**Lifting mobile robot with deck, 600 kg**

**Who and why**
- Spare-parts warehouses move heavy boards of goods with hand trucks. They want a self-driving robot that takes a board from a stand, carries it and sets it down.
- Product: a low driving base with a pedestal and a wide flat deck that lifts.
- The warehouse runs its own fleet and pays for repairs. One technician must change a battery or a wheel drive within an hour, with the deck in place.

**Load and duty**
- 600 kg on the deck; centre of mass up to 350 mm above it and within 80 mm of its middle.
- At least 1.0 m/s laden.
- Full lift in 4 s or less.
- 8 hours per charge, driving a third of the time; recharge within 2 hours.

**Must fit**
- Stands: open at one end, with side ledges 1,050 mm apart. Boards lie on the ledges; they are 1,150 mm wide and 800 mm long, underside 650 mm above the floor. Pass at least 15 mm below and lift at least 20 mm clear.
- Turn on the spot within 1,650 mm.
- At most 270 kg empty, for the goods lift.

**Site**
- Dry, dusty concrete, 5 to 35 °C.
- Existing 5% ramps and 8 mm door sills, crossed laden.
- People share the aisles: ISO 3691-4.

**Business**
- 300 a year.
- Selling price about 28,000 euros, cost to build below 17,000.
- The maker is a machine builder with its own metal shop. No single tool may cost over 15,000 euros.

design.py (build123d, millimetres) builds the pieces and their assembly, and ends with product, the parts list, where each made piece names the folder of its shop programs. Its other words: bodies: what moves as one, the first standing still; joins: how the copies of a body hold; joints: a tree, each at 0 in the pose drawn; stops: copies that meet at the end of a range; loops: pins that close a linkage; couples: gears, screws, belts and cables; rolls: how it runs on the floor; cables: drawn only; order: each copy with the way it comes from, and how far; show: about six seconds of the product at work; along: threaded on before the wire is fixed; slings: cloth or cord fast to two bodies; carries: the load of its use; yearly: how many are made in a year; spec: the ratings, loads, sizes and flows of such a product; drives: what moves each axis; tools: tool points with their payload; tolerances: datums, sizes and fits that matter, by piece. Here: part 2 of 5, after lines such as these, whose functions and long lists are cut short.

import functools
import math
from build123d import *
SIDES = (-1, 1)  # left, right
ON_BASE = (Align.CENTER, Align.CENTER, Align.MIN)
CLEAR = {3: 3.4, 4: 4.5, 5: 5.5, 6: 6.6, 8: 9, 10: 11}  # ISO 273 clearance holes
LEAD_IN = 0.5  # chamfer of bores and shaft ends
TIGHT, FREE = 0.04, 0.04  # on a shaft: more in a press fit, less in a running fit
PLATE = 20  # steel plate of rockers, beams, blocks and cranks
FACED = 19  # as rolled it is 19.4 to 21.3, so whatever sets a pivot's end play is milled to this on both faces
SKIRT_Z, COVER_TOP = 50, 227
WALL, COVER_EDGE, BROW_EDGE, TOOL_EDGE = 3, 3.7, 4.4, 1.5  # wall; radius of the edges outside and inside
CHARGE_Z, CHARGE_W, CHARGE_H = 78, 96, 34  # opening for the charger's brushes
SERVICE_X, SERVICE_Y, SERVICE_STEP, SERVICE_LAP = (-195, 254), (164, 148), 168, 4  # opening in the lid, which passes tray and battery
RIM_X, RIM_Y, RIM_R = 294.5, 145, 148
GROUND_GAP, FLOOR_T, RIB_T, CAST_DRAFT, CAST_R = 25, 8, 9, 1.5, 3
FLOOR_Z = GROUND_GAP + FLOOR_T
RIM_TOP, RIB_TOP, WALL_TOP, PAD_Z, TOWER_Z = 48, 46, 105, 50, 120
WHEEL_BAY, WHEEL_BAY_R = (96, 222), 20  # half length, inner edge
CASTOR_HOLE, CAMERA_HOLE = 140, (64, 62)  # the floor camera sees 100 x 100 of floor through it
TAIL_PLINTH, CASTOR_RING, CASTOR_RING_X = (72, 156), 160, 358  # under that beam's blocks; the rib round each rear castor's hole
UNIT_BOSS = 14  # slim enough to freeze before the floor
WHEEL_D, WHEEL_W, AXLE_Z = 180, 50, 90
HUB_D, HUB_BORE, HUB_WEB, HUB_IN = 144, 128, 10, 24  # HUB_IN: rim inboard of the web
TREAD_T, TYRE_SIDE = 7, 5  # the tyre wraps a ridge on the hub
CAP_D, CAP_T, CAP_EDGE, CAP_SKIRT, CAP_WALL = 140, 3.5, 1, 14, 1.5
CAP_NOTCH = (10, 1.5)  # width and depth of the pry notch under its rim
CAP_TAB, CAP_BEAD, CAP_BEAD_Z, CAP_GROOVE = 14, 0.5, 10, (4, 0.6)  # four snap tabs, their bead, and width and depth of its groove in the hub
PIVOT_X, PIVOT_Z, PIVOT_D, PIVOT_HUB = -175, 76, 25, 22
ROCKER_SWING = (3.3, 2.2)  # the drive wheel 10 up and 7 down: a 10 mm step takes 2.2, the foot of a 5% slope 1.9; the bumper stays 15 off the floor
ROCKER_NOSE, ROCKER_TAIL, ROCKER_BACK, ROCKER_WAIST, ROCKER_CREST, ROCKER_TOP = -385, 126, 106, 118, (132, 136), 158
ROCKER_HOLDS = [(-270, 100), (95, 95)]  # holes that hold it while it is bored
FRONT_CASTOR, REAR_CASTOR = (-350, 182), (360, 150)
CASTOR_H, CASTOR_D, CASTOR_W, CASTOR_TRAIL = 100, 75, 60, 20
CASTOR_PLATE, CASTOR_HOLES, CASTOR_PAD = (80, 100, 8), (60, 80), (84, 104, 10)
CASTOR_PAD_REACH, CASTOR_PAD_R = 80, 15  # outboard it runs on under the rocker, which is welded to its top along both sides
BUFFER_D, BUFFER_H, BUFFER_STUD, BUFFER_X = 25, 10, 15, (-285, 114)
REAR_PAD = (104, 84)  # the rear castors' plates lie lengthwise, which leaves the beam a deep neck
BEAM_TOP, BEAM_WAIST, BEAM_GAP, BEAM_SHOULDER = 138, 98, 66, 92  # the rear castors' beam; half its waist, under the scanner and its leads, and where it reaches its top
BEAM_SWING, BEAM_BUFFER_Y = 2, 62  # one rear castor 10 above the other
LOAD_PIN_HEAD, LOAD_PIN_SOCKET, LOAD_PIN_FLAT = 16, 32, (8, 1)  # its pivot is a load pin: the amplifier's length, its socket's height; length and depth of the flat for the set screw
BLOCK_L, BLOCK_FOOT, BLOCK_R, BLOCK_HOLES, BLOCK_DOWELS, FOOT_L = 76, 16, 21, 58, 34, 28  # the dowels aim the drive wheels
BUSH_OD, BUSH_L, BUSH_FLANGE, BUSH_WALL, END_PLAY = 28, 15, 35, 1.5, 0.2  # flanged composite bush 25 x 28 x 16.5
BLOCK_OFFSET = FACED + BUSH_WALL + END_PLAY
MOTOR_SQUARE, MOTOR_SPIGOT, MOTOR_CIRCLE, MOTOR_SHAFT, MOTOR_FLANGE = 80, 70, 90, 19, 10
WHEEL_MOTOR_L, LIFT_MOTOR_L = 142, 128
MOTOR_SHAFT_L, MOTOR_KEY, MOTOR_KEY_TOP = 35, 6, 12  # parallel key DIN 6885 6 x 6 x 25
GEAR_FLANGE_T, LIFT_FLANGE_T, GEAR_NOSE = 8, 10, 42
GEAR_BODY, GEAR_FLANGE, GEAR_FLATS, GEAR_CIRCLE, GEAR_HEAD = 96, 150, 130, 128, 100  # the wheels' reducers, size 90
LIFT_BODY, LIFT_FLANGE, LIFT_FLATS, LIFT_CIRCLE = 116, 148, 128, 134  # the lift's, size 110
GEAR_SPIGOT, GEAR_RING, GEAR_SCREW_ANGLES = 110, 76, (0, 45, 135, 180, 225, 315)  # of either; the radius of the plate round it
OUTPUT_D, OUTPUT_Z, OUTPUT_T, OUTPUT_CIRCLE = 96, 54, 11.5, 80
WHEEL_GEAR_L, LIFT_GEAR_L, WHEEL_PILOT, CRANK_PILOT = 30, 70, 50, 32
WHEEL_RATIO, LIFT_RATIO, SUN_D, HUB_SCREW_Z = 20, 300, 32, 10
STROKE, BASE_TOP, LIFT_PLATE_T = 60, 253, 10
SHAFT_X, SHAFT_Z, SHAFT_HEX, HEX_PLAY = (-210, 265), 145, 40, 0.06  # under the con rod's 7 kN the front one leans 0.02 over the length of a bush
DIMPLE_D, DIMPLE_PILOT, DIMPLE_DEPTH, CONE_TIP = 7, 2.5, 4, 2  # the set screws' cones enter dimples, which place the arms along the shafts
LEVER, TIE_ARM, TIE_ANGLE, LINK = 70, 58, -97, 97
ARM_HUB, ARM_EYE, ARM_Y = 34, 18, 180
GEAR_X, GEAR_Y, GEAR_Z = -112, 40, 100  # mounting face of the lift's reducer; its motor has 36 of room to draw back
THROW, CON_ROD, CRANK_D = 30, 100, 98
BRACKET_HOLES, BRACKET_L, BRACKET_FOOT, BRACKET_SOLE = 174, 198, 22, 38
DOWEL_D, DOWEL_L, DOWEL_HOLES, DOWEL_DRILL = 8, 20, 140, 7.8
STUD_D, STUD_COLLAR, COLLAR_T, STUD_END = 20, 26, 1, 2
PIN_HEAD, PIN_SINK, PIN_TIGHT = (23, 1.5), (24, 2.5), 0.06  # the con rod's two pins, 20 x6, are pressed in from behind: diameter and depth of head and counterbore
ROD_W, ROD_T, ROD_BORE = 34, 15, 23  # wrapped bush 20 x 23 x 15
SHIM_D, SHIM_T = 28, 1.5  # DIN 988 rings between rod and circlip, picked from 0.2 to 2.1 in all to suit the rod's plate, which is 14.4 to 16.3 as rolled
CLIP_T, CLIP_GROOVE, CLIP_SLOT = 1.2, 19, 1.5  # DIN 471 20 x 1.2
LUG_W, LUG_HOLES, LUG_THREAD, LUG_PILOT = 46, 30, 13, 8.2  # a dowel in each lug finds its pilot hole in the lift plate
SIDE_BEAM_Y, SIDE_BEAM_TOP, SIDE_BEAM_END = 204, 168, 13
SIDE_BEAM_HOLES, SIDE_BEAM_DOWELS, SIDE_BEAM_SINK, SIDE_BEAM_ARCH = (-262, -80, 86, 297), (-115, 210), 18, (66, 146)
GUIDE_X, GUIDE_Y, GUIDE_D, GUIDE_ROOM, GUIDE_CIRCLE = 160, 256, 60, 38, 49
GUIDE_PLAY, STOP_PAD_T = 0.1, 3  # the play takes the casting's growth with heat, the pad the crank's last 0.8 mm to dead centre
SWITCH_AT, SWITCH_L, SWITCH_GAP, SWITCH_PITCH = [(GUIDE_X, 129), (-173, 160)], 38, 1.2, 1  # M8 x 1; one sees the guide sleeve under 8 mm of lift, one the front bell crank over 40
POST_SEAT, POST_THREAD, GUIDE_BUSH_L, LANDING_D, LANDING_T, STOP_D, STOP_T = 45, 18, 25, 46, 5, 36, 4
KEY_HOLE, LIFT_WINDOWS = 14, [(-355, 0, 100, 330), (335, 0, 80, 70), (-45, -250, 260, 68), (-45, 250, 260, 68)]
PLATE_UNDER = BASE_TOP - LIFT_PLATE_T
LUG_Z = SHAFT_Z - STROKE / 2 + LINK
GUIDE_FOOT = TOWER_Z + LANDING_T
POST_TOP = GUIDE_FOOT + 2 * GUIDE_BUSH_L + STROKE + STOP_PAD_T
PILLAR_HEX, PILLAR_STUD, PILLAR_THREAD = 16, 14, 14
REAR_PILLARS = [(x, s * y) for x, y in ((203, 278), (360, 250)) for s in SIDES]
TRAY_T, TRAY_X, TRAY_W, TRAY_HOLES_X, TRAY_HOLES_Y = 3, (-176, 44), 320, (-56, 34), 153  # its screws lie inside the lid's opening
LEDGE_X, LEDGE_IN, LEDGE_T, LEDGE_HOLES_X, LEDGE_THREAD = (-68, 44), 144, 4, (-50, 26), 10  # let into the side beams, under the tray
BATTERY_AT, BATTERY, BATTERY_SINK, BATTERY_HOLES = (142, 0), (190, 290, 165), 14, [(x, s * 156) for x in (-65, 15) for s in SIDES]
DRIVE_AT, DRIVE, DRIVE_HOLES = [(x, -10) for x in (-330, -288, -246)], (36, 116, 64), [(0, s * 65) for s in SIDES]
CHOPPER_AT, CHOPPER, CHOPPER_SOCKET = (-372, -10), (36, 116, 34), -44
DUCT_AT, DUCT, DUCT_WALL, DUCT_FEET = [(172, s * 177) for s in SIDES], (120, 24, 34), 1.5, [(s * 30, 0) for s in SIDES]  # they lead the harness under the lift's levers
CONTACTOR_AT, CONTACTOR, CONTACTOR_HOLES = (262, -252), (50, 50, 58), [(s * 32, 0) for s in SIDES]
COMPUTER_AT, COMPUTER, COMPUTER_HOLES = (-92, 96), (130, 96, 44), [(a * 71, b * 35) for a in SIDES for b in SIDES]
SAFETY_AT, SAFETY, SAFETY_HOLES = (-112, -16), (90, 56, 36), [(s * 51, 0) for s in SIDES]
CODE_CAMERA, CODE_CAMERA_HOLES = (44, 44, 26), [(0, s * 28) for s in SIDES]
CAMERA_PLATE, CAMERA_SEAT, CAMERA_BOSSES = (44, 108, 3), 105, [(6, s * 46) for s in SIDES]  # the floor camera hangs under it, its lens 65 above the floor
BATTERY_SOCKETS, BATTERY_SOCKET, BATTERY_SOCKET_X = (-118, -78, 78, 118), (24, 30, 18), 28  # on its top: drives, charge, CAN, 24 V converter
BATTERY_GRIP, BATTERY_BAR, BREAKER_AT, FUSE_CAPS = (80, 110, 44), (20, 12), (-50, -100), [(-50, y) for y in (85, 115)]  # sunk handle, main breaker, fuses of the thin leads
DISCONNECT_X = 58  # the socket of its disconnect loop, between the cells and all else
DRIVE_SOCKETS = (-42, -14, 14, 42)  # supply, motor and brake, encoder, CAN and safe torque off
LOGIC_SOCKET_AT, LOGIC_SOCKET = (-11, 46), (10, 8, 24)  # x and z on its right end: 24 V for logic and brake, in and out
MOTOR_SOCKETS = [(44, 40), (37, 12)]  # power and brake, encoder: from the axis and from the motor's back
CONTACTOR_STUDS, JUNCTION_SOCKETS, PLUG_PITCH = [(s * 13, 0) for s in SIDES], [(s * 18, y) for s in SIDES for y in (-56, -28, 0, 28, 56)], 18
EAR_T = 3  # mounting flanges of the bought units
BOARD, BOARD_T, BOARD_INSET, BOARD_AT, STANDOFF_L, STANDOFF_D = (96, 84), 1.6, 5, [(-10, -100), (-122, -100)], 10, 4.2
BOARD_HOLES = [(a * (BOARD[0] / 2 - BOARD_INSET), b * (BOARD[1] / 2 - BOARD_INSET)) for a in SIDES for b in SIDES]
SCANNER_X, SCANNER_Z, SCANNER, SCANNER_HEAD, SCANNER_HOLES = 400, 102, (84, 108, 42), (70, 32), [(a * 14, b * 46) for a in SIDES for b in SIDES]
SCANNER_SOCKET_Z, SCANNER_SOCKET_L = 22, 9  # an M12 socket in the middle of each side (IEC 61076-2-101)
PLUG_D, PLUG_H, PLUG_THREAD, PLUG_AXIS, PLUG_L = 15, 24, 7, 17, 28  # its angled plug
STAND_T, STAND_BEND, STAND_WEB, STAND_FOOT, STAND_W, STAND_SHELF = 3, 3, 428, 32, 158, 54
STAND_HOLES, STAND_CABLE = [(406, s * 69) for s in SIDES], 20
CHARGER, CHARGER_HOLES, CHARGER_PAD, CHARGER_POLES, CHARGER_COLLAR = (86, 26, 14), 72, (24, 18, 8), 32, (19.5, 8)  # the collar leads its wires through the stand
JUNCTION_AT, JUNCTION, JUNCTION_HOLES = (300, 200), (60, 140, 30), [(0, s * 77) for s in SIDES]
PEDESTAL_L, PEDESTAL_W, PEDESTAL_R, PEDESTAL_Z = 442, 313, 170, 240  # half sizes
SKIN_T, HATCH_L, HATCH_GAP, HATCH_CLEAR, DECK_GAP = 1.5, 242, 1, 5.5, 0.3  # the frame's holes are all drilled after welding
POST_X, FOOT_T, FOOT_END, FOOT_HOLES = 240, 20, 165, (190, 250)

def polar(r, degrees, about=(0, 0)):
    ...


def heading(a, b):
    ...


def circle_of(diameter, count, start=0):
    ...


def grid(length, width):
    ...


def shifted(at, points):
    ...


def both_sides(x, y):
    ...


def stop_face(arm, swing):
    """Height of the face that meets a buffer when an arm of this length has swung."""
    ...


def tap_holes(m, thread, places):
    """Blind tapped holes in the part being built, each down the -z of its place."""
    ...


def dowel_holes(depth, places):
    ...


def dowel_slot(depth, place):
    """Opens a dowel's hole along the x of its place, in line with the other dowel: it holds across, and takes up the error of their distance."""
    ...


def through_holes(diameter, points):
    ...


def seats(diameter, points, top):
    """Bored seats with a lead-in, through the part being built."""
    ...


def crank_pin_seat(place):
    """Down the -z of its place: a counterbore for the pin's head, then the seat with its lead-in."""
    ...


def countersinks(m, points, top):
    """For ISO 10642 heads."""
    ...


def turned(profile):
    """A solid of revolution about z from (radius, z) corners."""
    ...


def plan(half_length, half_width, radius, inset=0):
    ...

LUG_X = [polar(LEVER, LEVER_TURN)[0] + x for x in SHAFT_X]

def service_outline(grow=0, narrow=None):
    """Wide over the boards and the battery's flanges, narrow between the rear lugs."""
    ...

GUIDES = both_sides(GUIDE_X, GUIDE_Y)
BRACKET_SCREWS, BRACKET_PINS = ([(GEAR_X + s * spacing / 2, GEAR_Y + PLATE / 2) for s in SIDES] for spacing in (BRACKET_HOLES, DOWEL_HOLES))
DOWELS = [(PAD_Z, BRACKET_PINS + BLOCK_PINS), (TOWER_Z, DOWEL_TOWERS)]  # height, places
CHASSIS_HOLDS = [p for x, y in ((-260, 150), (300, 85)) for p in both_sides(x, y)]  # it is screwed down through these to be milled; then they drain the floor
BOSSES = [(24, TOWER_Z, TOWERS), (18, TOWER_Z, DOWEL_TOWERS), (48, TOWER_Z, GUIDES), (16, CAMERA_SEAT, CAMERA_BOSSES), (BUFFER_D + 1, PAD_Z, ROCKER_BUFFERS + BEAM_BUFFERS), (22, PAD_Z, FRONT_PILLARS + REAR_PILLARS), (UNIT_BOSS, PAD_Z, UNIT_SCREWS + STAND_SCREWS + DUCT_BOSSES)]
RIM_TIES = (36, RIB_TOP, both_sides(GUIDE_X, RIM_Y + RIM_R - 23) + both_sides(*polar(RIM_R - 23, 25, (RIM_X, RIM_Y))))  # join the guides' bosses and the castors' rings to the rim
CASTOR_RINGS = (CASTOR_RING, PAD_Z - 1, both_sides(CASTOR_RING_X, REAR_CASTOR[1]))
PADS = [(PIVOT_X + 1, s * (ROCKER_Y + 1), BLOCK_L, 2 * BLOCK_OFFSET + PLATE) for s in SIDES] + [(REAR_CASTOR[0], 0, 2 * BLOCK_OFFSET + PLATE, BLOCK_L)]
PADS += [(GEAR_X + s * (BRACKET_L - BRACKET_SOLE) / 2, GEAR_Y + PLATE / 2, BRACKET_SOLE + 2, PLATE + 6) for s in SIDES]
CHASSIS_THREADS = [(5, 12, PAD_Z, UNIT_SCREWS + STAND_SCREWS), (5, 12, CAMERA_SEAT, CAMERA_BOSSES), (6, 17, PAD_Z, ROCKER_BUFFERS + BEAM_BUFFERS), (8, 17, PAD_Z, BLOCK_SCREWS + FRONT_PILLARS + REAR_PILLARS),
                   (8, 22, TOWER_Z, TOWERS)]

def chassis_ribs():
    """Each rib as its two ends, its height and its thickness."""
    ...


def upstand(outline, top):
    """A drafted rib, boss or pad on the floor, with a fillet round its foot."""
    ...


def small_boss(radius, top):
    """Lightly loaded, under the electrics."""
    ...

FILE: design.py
@functools.cache
def chassis_casting(stock=0):
    """The casting as it leaves the sand, with stock on its pads."""
    slope = math.tan(math.radians(CAST_DRAFT))
    upstands = [upstand(SlotCenterToCenter(math.dist(a, b), thick - 2 + 2 * slope * (top - FLOOR_Z)), top).moved(Location(((a[0] + b[0]) / 2, (a[1] + b[1]) / 2, 0), (0, 0, heading(a, b)))) for a, b, top, thick in chassis_ribs()]
    upstands += [upstand(RectangleRounded(length + 1, width + 1, 6), PAD_Z + stock).moved(Pos(x, y)) for x, y, length, width in PADS]
    upstands += [upstand(RectangleRounded(*TAIL_PLINTH, 6), RIM_TOP).moved(Pos(REAR_CASTOR[0], 0))]
    for diameter, top, points, extra in [(*boss, stock) for boss in BOSSES] + [(*RIM_TIES, 0), (*CASTOR_RINGS, 0)]:
        radius = diameter / 2 + slope * (top - FLOOR_Z)
        boss = small_boss(radius, top + extra) if (diameter, top) == (UNIT_BOSS, PAD_Z) else upstand(Circle(radius), top + extra)
        upstands += [boss.moved(Pos(x, y)) for x, y in points]
    with BuildPart() as casting:
        extrude(plan(RIM_X + RIM_R, RIM_Y + RIM_R, RIM_R).moved(Pos(0, 0, GROUND_GAP)), amount=RIM_TOP - GROUND_GAP, taper=CAST_DRAFT)
        extrude(plan(RIM_X + RIM_R, RIM_Y + RIM_R, RIM_R, RIB_T - 1).moved(Pos(0, 0, RIM_TOP)), amount=FLOOR_Z - RIM_TOP, taper=CAST_DRAFT, mode=Mode.SUBTRACT)
        fillet(casting.edges().filter_by_position(Axis.Z, FLOOR_Z - 1, FLOOR_Z + 1), CAST_R)
        add(upstands)
        with BuildSketch(Plane.XY.offset(PAD_Z)):
            for s in SIDES:
                with Locations((0, s * (WHEEL_BAY[1] + RIM_R / 2))):
                    RectangleRounded(2 * WHEEL_BAY[0], RIM_R, WHEEL_BAY_R)
            with Locations(*both_sides(*FRONT_CASTOR), *both_sides(*REAR_CASTOR)):
                Circle(CASTOR_HOLE / 2)
            RectangleRounded(*CAMERA_HOLE, 6)
        extrude(amount=GROUND_GAP - PAD_Z - 1, taper=CAST_DRAFT, mode=Mode.SUBTRACT)
    return casting.part


def make_chassis():
    casting = chassis_casting()
    with BuildPart() as chassis:
        add(casting)
        with Locations((GEAR_X + BRACKET_L / 2, GEAR_Y + PLATE / 2, PAD_Z)):  # the gear bracket's seat, milled up to its shoulder
            Box(BRACKET_SOLE, PLATE + 2, PLATE, align=(Align.MAX, Align.CENTER, Align.MIN), mode=Mode.SUBTRACT)
        for m, thread, top, points in CHASSIS_THREADS:
            tap_holes(m, thread, [(x, y, top) for x, y in points])
        with Locations(*[(x, y, TOWER_Z) for x, y in GUIDES]):
            CounterSinkHole(PIVOT_D / 2, PIVOT_D / 2 + LEAD_IN, POST_SEAT, 90)
        dowel_holes(DOWEL_L / 2, [(x, y, top) for top, points in DOWELS for x, y in points])
        through_holes(CLEAR[8], CHASSIS_HOLDS)
        through_holes(10, BRACKET_SCREWS)  # M10 right through the gear bracket's pads
    return chassis.part


PILLAR_L = COVER_TOP - WALL - PAD_Z
PILLAR_RELIEF = (3, 3)  # radius and width


def make_pillar():
    with BuildPart() as pillar:
        with BuildSketch():
            RegularPolygon(PILLAR_HEX / 2, 6, major_radius=False)
        extrude(amount=PILLAR_L)
        radius, width = PILLAR_RELIEF
        add(turned([(0, 0), (radius, 0), (radius, -width), (4, -width), (4, 1 - PILLAR_STUD), (3, -PILLAR_STUD), (0, -PILLAR_STUD)]))
        tap_holes(5, PILLAR_THREAD, [(0, 0, PILLAR_L)])
    return pillar.part


# ======================================================================== wheels and suspension
def rocker_outline():
    """In the robot's x and z."""
    front, rear = (stop_face(abs(x - PIVOT_X), swing) for x, swing in zip(BUFFER_X, ROCKER_SWING))
    seat, step, face = CASTOR_H + CASTOR_PAD[2], FRONT_CASTOR[0] + CASTOR_PAD[0] / 2, BUFFER_D / 2 + 2  # the castor's pad lies under the nose, against a step
    with BuildSketch() as rocker:
        Polygon((ROCKER_NOSE, seat), (step, seat), (step, CASTOR_H - 4), (BUFFER_X[0] - face, front), (BUFFER_X[0] + face, front), (PIVOT_X - 12, PIVOT_Z - PIVOT_HUB + 1), (PIVOT_X + 12, PIVOT_Z - PIVOT_HUB + 1),
                (-GEAR_RING / 2, PIVOT_Z - 4), (GEAR_RING / 2, rear), (ROCKER_TAIL, rear), (ROCKER_TAIL, ROCKER_BACK), (GEAR_RING / 2, ROCKER_WAIST), (PIVOT_X, ROCKER_WAIST),
                (BUFFER_X[0], ROCKER_CREST[1]), (ROCKER_NOSE, ROCKER_CREST[0]), align=None)
        with Locations((0, AXLE_Z)):
            Circle(GEAR_RING)
        with Locations((0, GROUND_GAP - PLATE), (0, ROCKER_TOP)):
            Rectangle(2 * GEAR_RING, PLATE, align=(Align.CENTER, Align.MIN), mode=Mode.SUBTRACT)
        fillet(rocker.vertices().filter_by_position(Axis.X, -GEAR_RING - 1, GEAR_RING + 1).filter_by_position(Axis.Y, PAD_Z, SHAFT_Z), 10)
        fillet(rocker.vertices().group_by(Axis.X)[0] + rocker.vertices().group_by(Axis.X)[-1], 3)
    return rocker.sketch


GEAR_SCREWS, LIFT_GEAR_SCREWS = ([polar(circle / 2, angle) for angle in GEAR_SCREW_ANGLES] for circle in (GEAR_CIRCLE, LIFT_CIRCLE))
ROCKER_THREADS = shifted((0, AXLE_Z), GEAR_SCREWS)


def make_rocker():
    with BuildPart() as rocker:
        extrude(rocker_outline(), amount=FACED)
        seats(GEAR_SPIGOT, [(0, AXLE_Z)], FACED)
        seats(PIVOT_D, [(PIVOT_X, PIVOT_Z)], FACED)
        through_holes(8, ROCKER_THREADS)
        through_holes(CLEAR[6], ROCKER_HOLDS)
    return rocker.part


def rear_beam_outline():
    """In the robot's y and z. It rocks on its middle, so that the two rear castors share their load on any floor."""
    seat, stop, face = CASTOR_H + CASTOR_PAD[2], stop_face(BEAM_BUFFER_Y, BEAM_SWING), BUFFER_D / 2 + 2
    inner, outer = REAR_CASTOR[1] - REAR_PAD[1] / 2, REAR_CASTOR[1] + REAR_PAD[1] / 2 - 6
    half = [(12, PIVOT_Z - PIVOT_HUB), (BEAM_BUFFER_Y - face, stop), (BEAM_BUFFER_Y + face, stop), (inner, CASTOR_H + 1), (inner, seat), (outer, seat), (outer, seat + 10),
            (inner + 20, BEAM_TOP), (BEAM_SHOULDER, BEAM_TOP), (BEAM_GAP, BEAM_WAIST)]
    with BuildSketch() as beam:
        Polygon(*half, *[(-y, z) for y, z in reversed(half)], align=None)
        fillet(beam.vertices().filter_by_position(Axis.Y, BEAM_WAIST - 1, BEAM_WAIST + 1) + beam.vertices().group_by(Axis.Y)[-1], 12)
    return beam.sketch


PIN_SCREW_AT = (0, BEAM_WAIST, FACED / 2)


def make_rear_beam():
    with BuildPart() as beam:
        extrude(rear_beam_outline(), amount=FACED)
        seats(PIVOT_D, [(0, PIVOT_Z)], FACED)
        with Locations(Location(PIN_SCREW_AT, (-90, 0, 0))):
            Hole(3, BEAM_WAIST - PIVOT_Z)  # M6, for the load pin's set screw
    return beam.part


def rear_pad_outline():
    with BuildSketch() as pad:
        RectangleRounded(*REAR_PAD, 8)
    return pad.sketch


REAR_PAD_HOLES = grid(*CASTOR_HOLES[::-1])  # bolted from above, as the wheels lie under two of them


def make_rear_pad():
    with BuildPart() as pad:
        extrude(rear_pad_outline(), amount=CASTOR_PAD[2])
        through_holes(CLEAR[8], REAR_PAD_HOLES)
    return pad.part


def castor_pad_outline():
    """Outboard is +y."""
    length, width = CASTOR_PAD[:2]
    with BuildSketch() as pad:
        with Locations((0, -width / 2)):
            Rectangle(length, width / 2 + CASTOR_PAD_REACH, align=(Align.CENTER, Align.MIN))
        fillet(pad.vertices().group_by(Axis.Y)[0], 3)
        fillet(pad.vertices().group_by(Axis.Y)[-1], CASTOR_PAD_R)
    return pad.sketch


def make_castor_pad():
    with BuildPart() as pad:
        extrude(castor_pad_outline(), amount=CASTOR_PAD[2])
        through_holes(8, grid(*CASTOR_HOLES))
    return pad.part


BLOCK_H = PIVOT_Z - PAD_Z


def block_outline(stock=0):
    with BuildSketch() as block:
        Circle(BLOCK_R)
        Rectangle(2 * BLOCK_R, BLOCK_H, align=(Align.CENTER, Align.MAX))
        with Locations((0, BLOCK_FOOT - BLOCK_H)):
            Rectangle(BLOCK_L, BLOCK_FOOT + stock, align=(Align.CENTER, Align.MAX))
        with Locations((0, 1 - BLOCK_H)):  # relief between the feet
            Rectangle(BLOCK_L - 2 * FOOT_L, PLATE, align=(Align.CENTER, Align.MAX), mode=Mode.SUBTRACT)
    return block.sketch


def make_pivot_block():
    with BuildPart() as block:
        extrude(block_outline(), amount=FACED)
        seats(BUSH_OD, [(0, 0)], FACED)
        through_holes(CLEAR[8], [Location((s * BLOCK_HOLES / 2, 0, FACED / 2), (90, 0, 0)) for s in SIDES])
        dowel_holes(DOWEL_L / 2 + 1, [Location((s * BLOCK_DOWELS / 2, -BLOCK_H, FACED / 2), (90, 0, 0)) for s in SIDES])
    return block.part


PIN_END = BLOCK_OFFSET + FACED / 2


def pivot_pin_profile():
    seat, journal = (PIVOT_D + TIGHT) / 2, (PIVOT_D - FREE) / 2
    half = [(journal, FACED / 2), (journal, PIN_END - 1), (journal - 1, PIN_END), (0, PIN_END)]
    return [(r, -z) for r, z in reversed(half)] + [(seat, -FACED / 2), (seat, FACED / 2)] + half


def make_pivot_pin():
    return turned(pivot_pin_profile())


LOAD_PIN_PORT = (0, LOAD_PIN_SOCKET, -PIN_END - LOAD_PIN_HEAD / 2)


def make_load_pin():
    """It reads the shear in its two necks, along its y."""
    journal, head = (PIVOT_D - FREE) / 2, -PIN_END - LOAD_PIN_HEAD
    neck = [(journal, FACED / 2), (journal - 1, FACED / 2), (journal - 1, FACED / 2 + 2), (journal, FACED / 2 + 2)]
    with BuildPart() as pin:
        add(turned([(0, head), (journal, head), *[(r, -z) for r, z in reversed(neck)], *neck, (journal, PIN_END - 1), (journal - 1, PIN_END), (0, PIN_END)]))
        with Locations((0, PIVOT_D / 2, 0)):
            Box(PIVOT_D, 2 * LOAD_PIN_FLAT[1], LOAD_PIN_FLAT[0], mode=Mode.SUBTRACT)
        with Locations(Location(LOAD_PIN_PORT, (90, 0, 0))):
            Cylinder(6, LOAD_PIN_SOCKET, align=ON_BASE)  # M12 socket
    return pin.part


HUB_OUT, RIDGE_R = WHEEL_W - HUB_IN, WHEEL_D / 2 - TREAD_T
RIDGE = [(HUB_D / 2, TYRE_SIDE - HUB_IN), (RIDGE_R - 1, TYRE_SIDE - HUB_IN), (RIDGE_R, TYRE_SIDE + 1 - HUB_IN),
         (RIDGE_R, HUB_OUT - TYRE_SIDE - 1), (RIDGE_R - 1, HUB_OUT - TYRE_SIDE), (HUB_D / 2, HUB_OUT - TYRE_SIDE)]


def make_wheel_hub():
    """Pilot 50 H7 and six M8 on 80, as the reducer's output flange."""
    pilot, bore, rim = WHEEL_PILOT / 2, HUB_BORE / 2, HUB_D / 2
    with BuildPart() as hub:
        add(turned([(pilot + LEAD_IN, 0), (bore, 0), (bore, -HUB_IN), (rim, -HUB_IN), *RIDGE, (rim, HUB_OUT), (bore + LEAD_IN, HUB_OUT), (bore, HUB_OUT - LEAD_IN), (bore, HUB_WEB), (pilot, HUB_WEB), (pilot, LEAD_IN)]))
        through_holes(CLEAR[8], circle_of(OUTPUT_CIRCLE, 6, 30))
        with Locations((0, 0, HUB_OUT - CAP_BEAD_Z)):
            Cylinder(bore + CAP_GROOVE[1], CAP_GROOVE[0], align=(Align.CENTER, Align.CENTER, Align.MAX), mode=Mode.SUBTRACT)
    return hub.part


def make_tyre():
    """Polyurethane, 93 Shore A, moulded onto the hub."""
    with BuildPart() as tyre:
        with Locations((0, 0, -HUB_IN)):
            Cylinder(WHEEL_D / 2, WHEEL_W, align=ON_BASE)
        fillet(tyre.edges().filter_by(GeomType.CIRCLE), 5)
        Hole(HUB_D / 2)
        add(turned(RIDGE), mode=Mode.SUBTRACT)
    return tyre.part


CAP_SEAT = HUB_BORE - 0.1


def cap_skirt_profile():
    """From its tip: lead-in, bead, and a ramp by which a blade in the notch levers it off: 30 N on, 70 N off."""
    seat, bead = CAP_SEAT / 2, HUB_BORE / 2 + CAP_BEAD
    return [(seat - 0.4, -CAP_SKIRT), (bead, -CAP_BEAD_Z - 1.4), (bead, -CAP_BEAD_Z - 0.6), (seat, -CAP_BEAD_Z), (seat, 0)]


def make_wheel_cap():
    hollow, rim = CAP_SEAT / 2 - CAP_WALL, CAP_D / 2
    with BuildPart() as cap:
        add(turned([(0, 0), (hollow, 0), (hollow, -CAP_SKIRT), *cap_skirt_profile(), (rim, 0), (rim, CAP_T - CAP_EDGE), (rim - CAP_EDGE, CAP_T), (0, CAP_T)]))
        with Locations(*grid(CAP_TAB + rim, CAP_TAB + rim)):
            Box(rim, rim, CAP_SKIRT, align=(Align.CENTER, Align.CENTER, Align.MAX), mode=Mode.SUBTRACT)
        with BuildSketch():
            with PolarLocations(rim, 1, -45):
                SlotOverall(2 * CAP_NOTCH[0], CAP_NOTCH[0])
        extrude(amount=CAP_NOTCH[1], mode=Mode.SUBTRACT)
    return cap.part


def make_castor_plate():
    with BuildPart() as plate:
        with BuildSketch():
            RectangleRounded(*CASTOR_PLATE[:2], 8)
        extrude(amount=-CASTOR_PLATE[2])
        add(turned([(0, -CASTOR_PLATE[2]), (33, -CASTOR_PLATE[2]), (33, -12), (12, -12), (12, -20), (0, -20)]))  # upper race and kingpin
        through_holes(CLEAR[8], grid(*CASTOR_HOLES))
    return plate.part


CASTOR_AXLE = (CASTOR_TRAIL, 0, CASTOR_D / 2 - CASTOR_H)


def make_castor_fork():
    with BuildPart() as fork:
        add(turned([(12.05, -12.05), (36, -12.05), (36, -23), (0, -23), (0, -20.5), (12.05, -20.5)]))  # lower race
        with BuildSketch(Plane.XZ):
            Polygon((-26, -22), (CASTOR_TRAIL - 13, CASTOR_AXLE[2] - 9), (CASTOR_TRAIL + 16, CASTOR_AXLE[2]), (33, -22), align=None)
            with Locations((CASTOR_TRAIL, CASTOR_AXLE[2])):
                Circle(17)
                Circle(7.55, mode=Mode.SUBTRACT)
        extrude(amount=7.9, both=True)
    return fork.part


def make_castor_wheels():
    with BuildPart() as wheels:
        with Locations((0, 0, 8)):
            Cylinder(CASTOR_D / 2, CASTOR_W / 2 - 8, align=ON_BASE)
        fillet(wheels.edges().filter_by(GeomType.CIRCLE), 3)
        with Locations((0, 0, CASTOR_W / 2)):
            Cylinder(26, 6, mode=Mode.SUBTRACT)
            Cylinder(10, 6, align=(Align.CENTER, Align.CENTER, Align.MAX))
        mirror(about=Plane.XY)
        Cylinder(7.5, CASTOR_W / 2)
    return wheels.part


def make_buffer():
    with BuildPart() as buffer:
        Cone(BUFFER_D / 2, BUFFER_D / 2 - 1, BUFFER_H, align=ON_BASE)
        fillet(buffer.edges().sort_by(Axis.Z)[-1], 1)
        Cylinder(3, BUFFER_STUD, align=(Align.CENTER, Align.CENTER, Align.MAX))
    return buffer.part


# ======================================================================== motors and reducers
MOTOR_SCREWS = circle_of(MOTOR_CIRCLE, 4, 45)

def rotor_profile(length, gap=0):
    """From the back: encoder disc, brake disc, magnet stack, shaft; each as radius and where it ends."""
    steps = [(18, 10), (4.5, 32), (26, 38), (7.5, 58), (20, length - 20)]
    profile, start = [(0, 8 - length - gap)], 8 - length - gap
    for radius, end in steps:
        stop = end - length + (gap if radius > MOTOR_SHAFT / 2 else -gap)
        profile, start = profile + [(radius + gap, start), (radius + gap, stop)], stop
    shaft = MOTOR_SHAFT / 2 + gap / 10
    return profile + [(shaft, start), (shaft, MOTOR_SHAFT_L - LEAD_IN), (shaft - LEAD_IN, MOTOR_SHAFT_L), (0, MOTOR_SHAFT_L)]


def motor_case(length):
    """Flange face on z = 0, shaft toward +z; stator, then holding brake, then the encoder's cap."""
    with BuildPart() as case:
        with BuildSketch():
            RectangleRounded(MOTOR_SQUARE, MOTOR_SQUARE, 7)
        extrude(amount=-MOTOR_FLANGE)
        for top, bottom, size in ((MOTOR_FLANGE, length - 52, MOTOR_SQUARE), (length - 52, length - 22, MOTOR_SQUARE - 2)):
            with BuildSketch(Plane.XY.offset(-top)) as barrel:
                Rectangle(size, size)
                chamfer(barrel.vertices(), size - 54)
            extrude(amount=top - bottom)
        with Locations((0, 0, -length)):
            Cylinder(33, 22, align=ON_BASE)
        fillet(case.edges().group_by(Axis.Z)[0], 4)
        Cylinder((MOTOR_SPIGOT - FREE) / 2, 3, align=ON_BASE)
        add(turned(rotor_profile(length, 0.5)), mode=Mode.SUBTRACT)
        through_holes(CLEAR[6], MOTOR_SCREWS)
        with Locations(*[(0, y, z - length) for y, z in MOTOR_SOCKETS]):
            Box(22, 12, 16)
    return case.part


def make_wheel_motor():
    return motor_case(WHEEL_MOTOR_L)


def make_lift_motor():
    return motor_case(LIFT_MOTOR_L)


def motor_rotor(length):
    with BuildPart() as rotor:
        add(turned(rotor_profile(length)))
        with BuildSketch(Plane.YZ):
            with Locations((0, MOTOR_SHAFT_L - 15)):
                SlotOverall(25, MOTOR_KEY, rotation=90)
        extrude(amount=MOTOR_KEY_TOP)
    return rotor.part


def hub_screw(length, radius):
    """A place on the axis of the set screw that holds the sun shaft on the motor's."""
    return Location((0, radius, HUB_SCREW_Z - length), (-90, 0, 0))


def reducer_housing(length, outside, flats):
    """Output toward +z, the motor's face at z = -length; outside: (radius, z) from the motor's adapter to the nose."""
    with BuildPart() as housing:
        add(turned([(0, 14 - length), (outside[0][0], 14 - length), *outside, (outside[-1][0], GEAR_NOSE - 1), (outside[-1][0] - 1, GEAR_NOSE), (0, GEAR_NOSE)]))
        Box(4 * GEAR_RING, flats, 4 * GEAR_RING, mode=Mode.INTERSECT)
        with BuildSketch(Plane.XY.offset(-length)):
            RectangleRounded(MOTOR_SQUARE, MOTOR_SQUARE, 7)
        extrude(amount=14)
        with Locations((0, 0, GEAR_NOSE)):
            Hole(35.05, GEAR_NOSE - 9)
        Hole(SUN_D / 2 + 0.05)
        with Locations(hub_screw(length, GEAR_RING)):
            Hole(3.5, GEAR_RING)  # for the key of the hub's set screw
        with Locations((0, 0, -length)):
            Hole(MOTOR_SPIGOT / 2, 4)
        with Locations(*[(x, y, -length) for x, y in MOTOR_SCREWS]):
            Hole(3, 13)
    return housing.part


SPIGOT_R, GEAR_FACE = (GEAR_SPIGOT - FREE) / 2, FACED + GEAR_FLANGE_T


def make_wheel_reducer():
    """The rocker lies from z = 0 to its flange."""
    outside = [(GEAR_BODY / 2, 0), (SPIGOT_R - 1, 0), (SPIGOT_R, 1), (SPIGOT_R, FACED), (GEAR_FLANGE / 2, FACED), (GEAR_FLANGE / 2, GEAR_FACE), (GEAR_HEAD / 2, GEAR_FACE)]
    with BuildPart() as housing:
        add(reducer_housing(WHEEL_GEAR_L, outside, GEAR_FLATS))
        countersinks(8, GEAR_SCREWS, GEAR_FACE)
    return housing.part


def make_lift_reducer():
    """Mounting face on z = 0."""
    outside = [(LIFT_BODY / 2, -LIFT_FLANGE_T), (LIFT_FLANGE / 2, -LIFT_FLANGE_T), (LIFT_FLANGE / 2, 0), (SPIGOT_R, 0)]
    with BuildPart() as housing:
        add(reducer_housing(LIFT_GEAR_L, outside, LIFT_FLATS))
        through_holes(CLEAR[8], LIFT_GEAR_SCREWS)
    return housing.part


def reducer_input(length):
    """The sun shaft, keyed to the motor's shaft."""
    bore, floor = (MOTOR_SHAFT + FREE) / 2, MOTOR_SHAFT_L + 1 - length
    with BuildPart() as sun:
        add(turned([(bore, 5 - length), (SUN_D / 2, 5 - length), (SUN_D / 2, 9), (0, 9), (0, floor), (bore, floor)]))
        with Locations((0, 0, floor)):
            Box(MOTOR_KEY_TOP + 0.3, MOTOR_KEY + FREE, MOTOR_SHAFT_L, align=(Align.MIN, Align.CENTER, Align.MAX), mode=Mode.SUBTRACT)
        with Locations(hub_screw(length, SUN_D / 2)):
            Hole(3, SUN_D / 2)
    return sun.part


def reducer_output(pilot):
    """The planet carrier's flange, which runs in two taper roller bearings behind a lip seal."""
    seat = (pilot - FREE) / 2
    with BuildPart() as output:
        add(turned([(0, 9.5), (35, 9.5), (35, OUTPUT_Z - OUTPUT_T), (OUTPUT_D / 2, OUTPUT_Z - OUTPUT_T), (OUTPUT_D / 2, OUTPUT_Z), (seat, OUTPUT_Z), (seat, OUTPUT_Z + 5), (seat - 1, OUTPUT_Z + 6), (0, OUTPUT_Z + 6)]))
        through_holes(8, circle_of(OUTPUT_CIRCLE, 6, 30))
    return output.part


# ======================================================================== lift
def side_beam_outline(stock=0):
    """In the robot's x and z."""
    first, last = SIDE_BEAM_HOLES[0] - SIDE_BEAM_END, SIDE_BEAM_HOLES[-1] + SIDE_BEAM_END
    with BuildSketch() as beam:
        with Locations((first, SIDE_BEAM_TOP)):
            Rectangle(last - first, SIDE_BEAM_TOP - TOWER_Z + stock, align=(Align.MIN, Align.MAX))
        fillet(beam.vertices().group_by(Axis.Y)[-1], 4)
        with Locations((0, SIDE_BEAM_ARCH[1])):  # over the wheel's motor
            RectangleRounded(2 * SIDE_BEAM_ARCH[0], 80, 18, align=(Align.CENTER, Align.MAX), mode=Mode.SUBTRACT)
        with Locations((sum(LEDGE_X) / 2, SIDE_BEAM_TOP)):  # seat of the tray's ledge
            Rectangle(LEDGE_X[1] - LEDGE_X[0] + 2, 2 * LEDGE_T, mode=Mode.SUBTRACT)
    return beam.sketch


SINK_D = 14  # counterbore for M8 cap screws


def make_side_beam():
    with BuildPart() as beam:
        extrude(side_beam_outline(), amount=FACED)
        seats(BUSH_OD, [(x, SHAFT_Z) for x in SHAFT_X], FACED)
        through_holes(8, SWITCH_AT)
        with Locations(*[Location((x, SIDE_BEAM_TOP, FACED / 2), (-90, 0, 0)) for x in SIDE_BEAM_HOLES]):
            CounterBoreHole(CLEAR[8] / 2, SINK_D / 2, SIDE_BEAM_SINK)
        tap_holes(5, LEDGE_THREAD, [Location((x, SIDE_BEAM_TOP - LEDGE_T, FACED / 2), (-90, 0, 0)) for x in LEDGE_HOLES_X])
        front, rear = [Location((x, TOWER_Z, FACED / 2), (90, 0, 0)) for x in SIDE_BEAM_DOWELS]
        dowel_holes(DOWEL_L / 2 + 1, [front, rear])
        dowel_slot(DOWEL_L / 2 + 1, rear)
    return beam.part


SHAFT_SHOULDER, SHAFT_END = SIDE_BEAM_Y - FACED / 2 - BUSH_WALL - END_PLAY, SIDE_BEAM_Y + FACED / 2
CRANK_Y = GEAR_Y + OUTPUT_Z + PLATE / 2
DIMPLES = [-ARM_Y, -CRANK_Y, ARM_Y]  # along the shaft, on its +y flat; the middle one is the drive arm's


def lift_shaft_profile():
    journal = (PIVOT_D - FREE) / 2
    return [(0, -SHAFT_END), (journal - 1, -SHAFT_END), (journal, 1 - SHAFT_END), (journal, SHAFT_END - 1), (journal - 1, SHAFT_END), (0, SHAFT_END)]


def make_lift_shaft():
    with BuildPart() as shaft:
        with BuildSketch():
            RegularPolygon(SHAFT_HEX / 2, 6, major_radius=False)
        extrude(amount=SHAFT_SHOULDER, both=True)
        add(turned(lift_shaft_profile()))
        with Locations(*[Location((0, SHAFT_HEX / 2, z), (-90, 0, 0)) for z in DIMPLES]):
            CounterSinkHole(DIMPLE_PILOT / 2, DIMPLE_D / 2, DIMPLE_DEPTH, 90)
    return shaft.part


BELL_CRANK_EYES, DRIVE_ARM_EYES = [(LEVER, 0), polar(TIE_ARM, TIE_ANGLE)], [(0, LEVER)]


def arm_outline(eyes):
    """A hub with tapering arms, each tangent to hub and eye."""
    with BuildSketch() as arm:
        Circle(ARM_HUB)
        for eye in eyes:
            way, spread = heading((0, 0), eye), math.degrees(math.acos((ARM_HUB - ARM_EYE) / math.hypot(*eye)))
            Polygon(polar(ARM_HUB, way - spread), polar(ARM_EYE, way - spread, eye), polar(ARM_EYE, way + spread, eye), polar(ARM_HUB, way + spread), align=None)
            with Locations(eye):
                Circle(ARM_EYE)
    return arm.sketch


def shaft_arm(eyes, headed=False):
    with BuildPart() as arm:
        extrude(arm_outline(eyes), amount=PLATE)
        with BuildSketch():
            RegularPolygon((SHAFT_HEX + HEX_PLAY) / 2, 6, major_radius=False, rotation=30)
        extrude(amount=PLATE, mode=Mode.SUBTRACT)
        if headed:
            crank_pin_seat(Pos(*eyes[0], PLATE))
        else:
            seats(STUD_D, eyes, PLATE)
        with Locations(Location((-ARM_HUB, 0, PLATE / 2), (0, -90, 0))):
            Hole(4, ARM_HUB)  # M8, for the set screw
    return arm.part


def make_bell_crank():
    return shaft_arm(BELL_CRANK_EYES)


def make_drive_arm():
    return shaft_arm(DRIVE_ARM_EYES, headed=True)


CRANK_SINK = 9


def make_crank():
    with BuildPart() as crank:
        Cylinder(CRANK_D / 2, PLATE, align=ON_BASE)
        seats(CRANK_PILOT, [(0, 0)], PLATE)
        crank_pin_seat(Location((THROW, 0, 0), (180, 0, 0)))
        with Locations(*[(x, y, PLATE) for x, y in circle_of(OUTPUT_CIRCLE, 6, 30)]):
            CounterBoreHole(CLEAR[8] / 2, SINK_D / 2, CRANK_SINK)
    return crank.part


def rod_outline(length):
    with BuildSketch() as bar:
        with Locations((length / 2, 0)):
            SlotCenterToCenter(length, ROD_W)
    return bar.sketch


def rod(length):
    with BuildPart() as bar:
        extrude(rod_outline(length), amount=ROD_T)
        seats(ROD_BORE, [(0, 0), (length, 0)], ROD_T)
    return bar.part


TIE_ROD = SHAFT_X[1] - SHAFT_X[0]


def make_lift_link():
    return rod(LINK)


def make_tie_rod():
    return rod(TIE_ROD)


def make_con_rod():
    return rod(CON_ROD)


CLIP_Z = COLLAR_T + ROD_T + 2 * END_PLAY + SHIM_T
STUD_TOP = CLIP_Z + CLIP_SLOT + STUD_END


def journal_profile(start, groove):
    """The end of a stud or crank pin that carries rod and circlip."""
    journal, floor = (STUD_D - FREE) / 2, CLIP_GROOVE / 2
    slot = [(journal, CLIP_Z), (floor, CLIP_Z), (floor, CLIP_Z + CLIP_SLOT), (journal, CLIP_Z + CLIP_SLOT)] if groove else []
    return [(journal, start), *slot, (journal, STUD_TOP - LEAD_IN), (journal - LEAD_IN, STUD_TOP), (0, STUD_TOP)]


def stud_profile(groove=True):
    """The collar's back on z = 0, the pressed end below it."""
    seat = (STUD_D + TIGHT) / 2
    return [(0, LEAD_IN - PLATE), (seat - 1, LEAD_IN - PLATE), (seat, LEAD_IN + 1 - PLATE), (seat, 0), (STUD_COLLAR / 2, 0), (STUD_COLLAR / 2, COLLAR_T), *journal_profile(COLLAR_T, groove)]


def make_stud():
    return turned(stud_profile())


PIN_SHOULDER = PIN_SINK[1] - PLATE


def crank_pin_profile(groove=True):
    """The arm's face on z = 0, seat and head below it."""
    seat, head, end = (STUD_D + PIN_TIGHT) / 2, PIN_HEAD[0] / 2, PIN_SHOULDER - PIN_HEAD[1]
    return [(0, end), (head, end), (head, PIN_SHOULDER), (seat, PIN_SHOULDER), (seat, 0), *journal_profile(0, groove)]


def make_crank_pin():
    return turned(crank_pin_profile())


LUG_H = PLATE_UNDER - LUG_Z


def lug_outline(stock=0):
    with BuildSketch() as lug:
        with Locations((0, -ARM_EYE)):
            Rectangle(LUG_W, ARM_EYE + LUG_H + stock, align=(Align.CENTER, Align.MIN))
        fillet(lug.vertices().group_by(Axis.Y)[0], ARM_EYE)
    return lug.sketch


def make_lug():
    with BuildPart() as lug:
        extrude(lug_outline(), amount=PLATE)
        seats(STUD_D, [(0, 0)], PLATE)
        tap_holes(8, LUG_THREAD, [Location((s * LUG_HOLES / 2, LUG_H, PLATE / 2), (-90, 0, 0)) for s in SIDES])
        dowel_holes(DOWEL_L / 2 + 1, [Location((0, LUG_H, PLATE / 2), (-90, 0, 0))])
    return lug.part


BRACKET_H = GEAR_Z - PAD_Z


def bracket_outline(stock=0):
    with BuildSketch() as bracket:
        Circle(GEAR_RING)
        Rectangle(2 * GEAR_RING, LIFT_FLATS, mode=Mode.INTERSECT)
        with Locations((0, BRACKET_FOOT - BRACKET_H)):
            Rectangle(BRACKET_L, BRACKET_FOOT - 1, align=(Align.CENTER, Align.MAX))
        with Locations(*[(s * (BRACKET_L - BRACKET_SOLE) / 2, BRACKET_FOOT - BRACKET_H) for s in SIDES]):
            Rectangle(BRACKET_SOLE, BRACKET_FOOT + stock, align=(Align.CENTER, Align.MAX))
    return bracket.sketch


def make_gear_bracket():
    with BuildPart() as bracket:
        extrude(bracket_outline(), amount=PLATE)
        seats(GEAR_SPIGOT, [(0, 0)], PLATE)
        through_holes(8, LIFT_GEAR_SCREWS)
        through_holes(CLEAR[10], [Location((s * BRACKET_HOLES / 2, 0, PLATE / 2), (90, 0, 0)) for s in SIDES])
        places = [Location((s * DOWEL_HOLES / 2, -BRACKET_H, PLATE / 2), (90, 0, 0)) for s in SIDES]
        dowel_holes(DOWEL_L / 2 + 1, places)
        for place in places:  # both are slots, so that the shoulder takes the push and not a dowel
            dowel_slot(DOWEL_L / 2 + 1, place)
    return bracket.part


GUIDE_POST_L = POST_TOP - TOWER_Z + POST_SEAT


def guide_post_profile():
    seat, journal = (PIVOT_D + TIGHT) / 2, (PIVOT_D - GUIDE_PLAY) / 2
    return [(0, 0), (seat - 1, 0), (seat, 1), (seat, POST_SEAT), (journal, POST_SEAT), (journal, GUIDE_POST_L - 1), (journal - 1, GUIDE_POST_L), (0, GUIDE_POST_L)]


def make_guide_post():
    with BuildPart() as post:
        add(turned(guide_post_profile()))
        tap_holes(8, POST_THREAD, [(0, 0, GUIDE_POST_L)])
    return post.part


GUIDE_L = PLATE_UNDER - GUIDE_FOOT
GUIDE_THREADS, GUIDE_THREAD = circle_of(GUIDE_CIRCLE, 4, 45), 13


def make_guide_sleeve():
    seat, room, outside = BUSH_OD / 2, GUIDE_ROOM / 2, GUIDE_D / 2
    with BuildPart() as sleeve:
        add(turned([(seat + LEAD_IN, 0), (outside, 0), (outside, GUIDE_L), (room, GUIDE_L), (room, 2 * GUIDE_BUSH_L), (seat, 2 * GUIDE_BUSH_L), (seat, LEAD_IN)]))
        tap_holes(6, GUIDE_THREAD, [(x, y, GUIDE_L) for x, y in GUIDE_THREADS])
    return sleeve.part


def ring_outline(outside, inside):
    with BuildSketch() as ring:
        Circle(outside / 2)
        Circle(inside / 2, mode=Mode.SUBTRACT)
    return ring.sketch


LANDING_BORE = PIVOT_D + 0.4


def make_landing_pad():
    with BuildPart() as pad:
        extrude(ring_outline(LANDING_D, LANDING_BORE), amount=LANDING_T)
    return pad.part


def make_stop_pad():
    with BuildPart() as pad:
        extrude(ring_outline(STOP_D, LANDING_BORE), amount=STOP_PAD_T)
    return pad.part


def make_stop_disc():
    with BuildPart() as disc:
        extrude(ring_outline(STOP_D, CLEAR[8]), amount=STOP_T)
    return disc.part


LUG_PINS = [p for x in LUG_X for p in both_sides(x, ARM_Y)]
LUG_SCREWS = [(x + s * LUG_HOLES / 2, y) for x, y in LUG_PINS for s in SIDES]
GUIDE_SCREWS = [p for at in GUIDES for p in shifted(at, GUIDE_THREADS)]
FOOT_SCREWS = [(a * POST_X, b * y) for a in SIDES for b in SIDES for y in FOOT_HOLES]
JUNCTION_SCREWS = shifted(JUNCTION_AT, JUNCTION_HOLES)


def lift_plate_outline():
    with BuildSketch() as plate:
        add(plan(PEDESTAL_L, PEDESTAL_W, PEDESTAL_R, SKIN_T + 2))
        for x, y, length, width in LIFT_WINDOWS:
            with Locations((x, y)):
                RectangleRounded(length, width, 30, mode=Mode.SUBTRACT)
        add(service_outline(SERVICE_LAP + 2), mode=Mode.SUBTRACT)
        with Locations(*GUIDES):
            Circle((STOP_D + 1) / 2, mode=Mode.SUBTRACT)  # the stop discs go in through these
        with Locations(*REAR_PILLARS):
            Circle(KEY_HOLE / 2, mode=Mode.SUBTRACT)  # over the rear lid screws; the front ones lie under the windows
    return plate.sketch


def make_lift_plate():
    with BuildPart() as plate:
        extrude(lift_plate_outline(), amount=LIFT_PLATE_T)
        countersinks(8, LUG_SCREWS, LIFT_PLATE_T)
        through_holes(LUG_PILOT, LUG_PINS)
        through_holes(CLEAR[6], GUIDE_SCREWS)  # the sleeves hang under the plate and lead it down their posts; then they are tightened
        through_holes(10, FOOT_SCREWS)
        through_holes(5, JUNCTION_SCREWS)
    return plate.part


def make_flanged_bush():
    return turned([(PIVOT_D / 2, -BUSH_L), (BUSH_OD / 2 - 0.2, -BUSH_L), (BUSH_OD / 2, 0.6 - BUSH_L), (BUSH_OD / 2, 0), (BUSH_FLANGE / 2, 0), (BUSH_FLANGE / 2, BUSH_WALL), (PIVOT_D / 2 + 1, BUSH_WALL), (PIVOT_D / 2, LEAD_IN)])


def wrapped_bush(bore, outside, length):
    inner, outer = bore / 2, outside / 2
    return turned([(inner + LEAD_IN, 0), (outer - 0.4, 0), (outer, 1), (outer, length - 1), (outer - 0.4, length), (inner + LEAD_IN, length), (inner, length - LEAD_IN), (inner, LEAD_IN)])


def shim_ring(thickness):
    with BuildPart() as shim:
        extrude(ring_outline(SHIM_D, STUD_D + 0.1), amount=thickness)
    return shim.part


def make_shim():
    return shim_ring(SHIM_T)


def make_circlip():
    with BuildPart() as clip:
        with BuildSketch():
            with Locations((0, 0.5)):
                Circle(CLIP_GROOVE / 2 + 2.1)
            with Locations((0, -CLIP_GROOVE / 2 - 1)):
                RectangleRounded(11.6, 5.4, 1)  # the lugs
            Circle(CLIP_GROOVE / 2, mode=Mode.SUBTRACT)
            Rectangle(3.6, STUD_D, align=(Align.CENTER, Align.MAX), mode=Mode.SUBTRACT)
            with Locations(*[(s * 3.8, -CLIP_GROOVE / 2 - 1.4) for s in SIDES]):
                Circle(1, mode=Mode.SUBTRACT)
        extrude(amount=CLIP_T)
    return clip.part


# ======================================================================== electrics
def tray_outline():
    with BuildSketch() as tray:
        with Locations((TRAY_X[1], 0)):
            Rectangle(TRAY_X[1] - TRAY_X[0], TRAY_W, align=(Align.MAX, Align.CENTER))
        fillet(tray.vertices(), 5)
        with Locations(*TRAY_SCREWS):
            Circle(CLEAR[5] / 2, mode=Mode.SUBTRACT)
        with Locations(*TRAY_SLOTS):
            SlotOverall(50, 18, mode=Mode.SUBTRACT)  # cable ways
    return tray.sketch


TRAY_SCREWS = [p for x in TRAY_HOLES_X for p in both_sides(x, TRAY_HOLES_Y)]
TRAY_SLOTS = both_sides(12, 46)
TRAY_THREADS = shifted(COMPUTER_AT, COMPUTER_HOLES) + shifted(SAFETY_AT, SAFETY_HOLES) + CODE_CAMERA_HOLES
STANDOFFS = [p for at in BOARD_AT for p in shifted(at, BOARD_HOLES)]


def make_tray():
    with BuildPart() as tray:
        extrude(tray_outline(), amount=TRAY_T)
        through_holes(3, TRAY_THREADS)
        through_holes(STANDOFF_D, STANDOFFS)
    return tray.part


LEDGE_HOLES, LEDGE_THREADS = [(x, SIDE_BEAM_Y) for x in LEDGE_HOLES_X], [(x, TRAY_HOLES_Y) for x in TRAY_HOLES_X]


def ledge_outline():
    """The right-hand one; turned over, it is the left."""
    with BuildSketch() as ledge:
        with Locations((LEDGE_X[0], LEDGE_IN)):
            RectangleRounded(LEDGE_X[1] - LEDGE_X[0], SHAFT_END - LEDGE_IN, 4, align=Align.MIN)
        with Locations(*LEDGE_HOLES):
            Circle(CLEAR[5] / 2, mode=Mode.SUBTRACT)
    return ledge.sketch


def make_tray_ledge():
    with BuildPart() as ledge:
        extrude(ledge_outline(), amount=LEDGE_T)
        through_holes(5, LEDGE_THREADS)
    return ledge.part


def camera_plate_outline():
    with BuildSketch() as plate:
        RectangleRounded(*CAMERA_PLATE[:2], 4)
        with Locations(*CAMERA_BOSSES):
            Circle(CLEAR[5] / 2, mode=Mode.SUBTRACT)
    return plate.sketch


def make_camera_plate():
    with BuildPart() as plate:
        extrude(camera_plate_outline(), amount=CAMERA_PLATE[2])
        through_holes(3, CODE_CAMERA_HOLES)
    return plate.part


def make_cable_duct():
    length, width, height = DUCT
    with BuildPart() as duct:
        Box(*DUCT, align=ON_BASE)
        with Locations((0, 0, EAR_T)):
            Box(length, width - 2 * DUCT_WALL, height - EAR_T - DUCT_WALL, align=ON_BASE, mode=Mode.SUBTRACT)
            Box(length, width / 2, height, align=ON_BASE, mode=Mode.SUBTRACT)  # between the lips that keep the cables in
    return duct.part


STAND_SHELF_HOLES = shifted((SCANNER_X, 0), SCANNER_HOLES)


def make_scanner_stand():
    """A C of sheet: foot on the casting, web toward the cover, shelf under the scanner."""
    with BuildPart() as stand:
        with BuildSketch(Plane.XZ) as section:
            with Locations((STAND_WEB, PAD_Z)):
                Rectangle(STAND_SHELF, SCANNER_Z - PAD_Z, align=(Align.MAX, Align.MIN))
            fillet(section.vertices().group_by(Axis.X)[-1], STAND_BEND + STAND_T)
            with Locations((STAND_WEB - STAND_T, PAD_Z + STAND_T)):
                RectangleRounded(2 * STAND_SHELF, SCANNER_Z - PAD_Z - 2 * STAND_T, STAND_BEND, align=(Align.MAX, Align.MIN), mode=Mode.SUBTRACT)
            with Locations((STAND_WEB - STAND_FOOT, PAD_Z)):
                Rectangle(STAND_SHELF, 4 * STAND_T, align=(Align.MAX, Align.CENTER), mode=Mode.SUBTRACT)
        extrude(amount=STAND_W / 2, both=True)
        with Locations(*[(STAND_WEB, s * (SCANNER[1] + STAND_W) / 2, STAND_NECK) for s in SIDES]):
            Box(4 * STAND_SHELF, STAND_W, SCANNER_Z, align=ON_BASE, mode=Mode.SUBTRACT)  # narrow above the foot's screws
        with Locations(*[(x, y, PAD_Z) for x, y in STAND_HOLES]):
            Hole(CLEAR[5] / 2, 2 * STAND_T)
        with Locations(*[(x, y, SCANNER_Z) for x, y in STAND_SHELF_HOLES]):
            Hole(CLEAR[5] / 2, 2 * STAND_T)
        for diameter, across in ((CLEAR[5], [s * CHARGER_HOLES / 2 for s in SIDES]), (STAND_CABLE, [0])):
            with Locations(*[Location((STAND_WEB, y, CHARGE_Z), (0, 90, 0)) for y in across]):
                Hole(diameter / 2, 2 * STAND_T)
    return stand.part


STAND_NECK = CHARGE_Z


def cased(size, holes, m, sink=0):
    """A bought unit's case on z = 0, with a flange under its screws."""
    with BuildPart() as unit:
        with Locations((0, 0, -sink)):
            Box(*size, align=ON_BASE)
        fillet(unit.edges().filter_by(Axis.Z), 3)
        with BuildSketch():
            for x, y in holes:
                along_x = abs(x) > size[0] / 2
                with Locations((x - math.copysign(4, x) * along_x, y - math.copysign(4, y) * (not along_x))):
                    SlotCenterToCenter(8, 2.4 * m, rotation=0 if along_x else 90)
        extrude(amount=EAR_T)
        through_holes(CLEAR[m], holes)
    return unit.part


def make_battery():
    top = BATTERY[2] - BATTERY_SINK
    with BuildPart() as battery:
        add(cased(BATTERY, BATTERY_HOLES, 5, BATTERY_SINK))
        with Locations((0, 0, top)):  # sunk handle, with 32 of room under its bar
            Box(*BATTERY_GRIP, align=(Align.CENTER, Align.CENTER, Align.MAX), mode=Mode.SUBTRACT)
            Box(BATTERY_BAR[0], BATTERY_GRIP[1], BATTERY_BAR[1], align=(Align.CENTER, Align.CENTER, Align.MAX))
        with Locations(*[(BATTERY_SOCKET_X, y, top) for y in BATTERY_SOCKETS], (DISCONNECT_X, 0, top)):
            Box(*BATTERY_SOCKET, align=ON_BASE)
        with Locations((*BREAKER_AT, top)):
            Box(44, 20, 6, align=ON_BASE)
            Box(8, 12, 16, align=ON_BASE)
        with Locations(*[(x, y, top) for x, y in FUSE_CAPS]):
            Cylinder(10, 12, align=ON_BASE)
    return battery.part


def make_servo_drive():
    with BuildPart() as drive:
        add(cased(DRIVE, DRIVE_HOLES, 5))
        with Locations((DRIVE[0] / 2, 0, DRIVE[2] / 2)):
            with GridLocations(0, 12, 1, 8):
                Box(10, 6, DRIVE[2] - 12, mode=Mode.SUBTRACT)  # cooling slots
        with Locations(*[(0, y, DRIVE[2]) for y in DRIVE_SOCKETS]):
            Box(16, 22, 8, align=ON_BASE)
        with Locations((LOGIC_SOCKET_AT[0], DRIVE[1] / 2, LOGIC_SOCKET_AT[1])):
            Box(*LOGIC_SOCKET, align=(Align.CENTER, Align.MIN, Align.CENTER))
    return drive.part


def make_contactor():
    with BuildPart() as contactor:
        add(cased(CONTACTOR, CONTACTOR_HOLES, 5))
        with Locations(*[(x, y, CONTACTOR[2]) for x, y in CONTACTOR_STUDS]):
            Cylinder(7, 10, align=ON_BASE)
    return contactor.part


def finned(size, holes, m):
    with BuildPart() as unit:
        add(cased(size, holes, m))
        with Locations((0, 0, size[2])):
            with GridLocations(9, 0, int(size[0] / 9) - 1, 1):
                Box(5, size[1], 12, mode=Mode.SUBTRACT)
    return unit.part


def make_brake_chopper():
    with BuildPart() as chopper:
        add(finned(CHOPPER, DRIVE_HOLES, 5))
        with Locations((0, CHOPPER_SOCKET, CHOPPER[2] + 2)):
            Box(16, 22, 16)
    return chopper.part


def make_computer():
    with BuildPart() as computer:
        add(finned(COMPUTER, COMPUTER_HOLES, 3))
        with Locations((0, -COMPUTER[1] / 2, 18)):
            with GridLocations(PLUG_PITCH, 0, 5, 1):
                Box(14, 8, 12)  # supply, CAN and USB plugs
        with Locations(*[(s * COMPUTER[0] / 2, 0, 18) for s in SIDES]):
            with GridLocations(0, PLUG_PITCH, 1, 3):
                Box(8, 14, 12)  # Ethernet and aerial plugs
    return computer.part


def make_safety_controller():
    with BuildPart() as controller:
        add(cased(SAFETY, SAFETY_HOLES, 3))
        with Locations(*[(0, s * (SAFETY[1] / 2 - 6), SAFETY[2]) for s in SIDES]):
            Box(SAFETY[0] - 10, 12, 20, mode=Mode.SUBTRACT)  # terminal ledges
    return controller.part


def make_junction_box():
    with BuildPart() as box:
        add(cased(JUNCTION, JUNCTION_HOLES, 5))
        with Locations((0, 0, JUNCTION[2])):
            Cylinder(8, 10, align=ON_BASE)  # the trunk's plug
            with Locations(*JUNCTION_SOCKETS):
                Cylinder(6, 10, align=ON_BASE)  # M12 ports
    return box.part


def make_code_camera():
    with BuildPart() as camera:
        add(cased(CODE_CAMERA, CODE_CAMERA_HOLES, 3))
        with Locations((0, 0, CODE_CAMERA[2])):
            Cylinder(18, 6, align=ON_BASE)  # ring light
            Cylinder(8, 14, align=ON_BASE)  # lens
    return camera.part


UNIT_GRIP = 9  # under the screws of scanners and charge block
SCANNER_SOCKETS = [Location(Plane((0, s * SCANNER[1] / 2, SCANNER_SOCKET_Z), (-1, 0, 0), (0, s, 0))) for s in SIDES]  # supply and safety outputs; Ethernet

def make_scanner():
    with BuildPart() as scanner:
        Box(*SCANNER, align=ON_BASE)
        fillet(scanner.edges().filter_by(Axis.Z), 5)
        with Locations((0, 0, SCANNER[2])):
            Cone(SCANNER_HEAD[0] / 2 - 4, SCANNER_HEAD[0] / 2, SCANNER_HEAD[1], align=ON_BASE)
        with Locations(*[(x, y, SCANNER[2]) for x, y in SCANNER_HOLES]):
            CounterBoreHole(CLEAR[5] / 2, 5, SCANNER[2] - UNIT_GRIP)
        with Locations(*SCANNER_SOCKETS):
            Cylinder(6, SCANNER_SOCKET_L, align=ON_BASE)
    return scanner.part


def make_scanner_plug():
    """Its coupling nut on z, from 0; its lead leaves along +x."""
    with BuildPart() as plug:
        Cylinder(PLUG_D / 2, PLUG_H, align=ON_BASE)
        fillet(plug.edges().sort_by(Axis.Z)[-1], 2)
        with Locations(Location((0, 0, PLUG_AXIS), (0, 90, 0))):
            Cone(5.5, 4, PLUG_L, align=ON_BASE)
        Cylinder(6, PLUG_THREAD, align=ON_BASE, mode=Mode.SUBTRACT)
    return plug.part
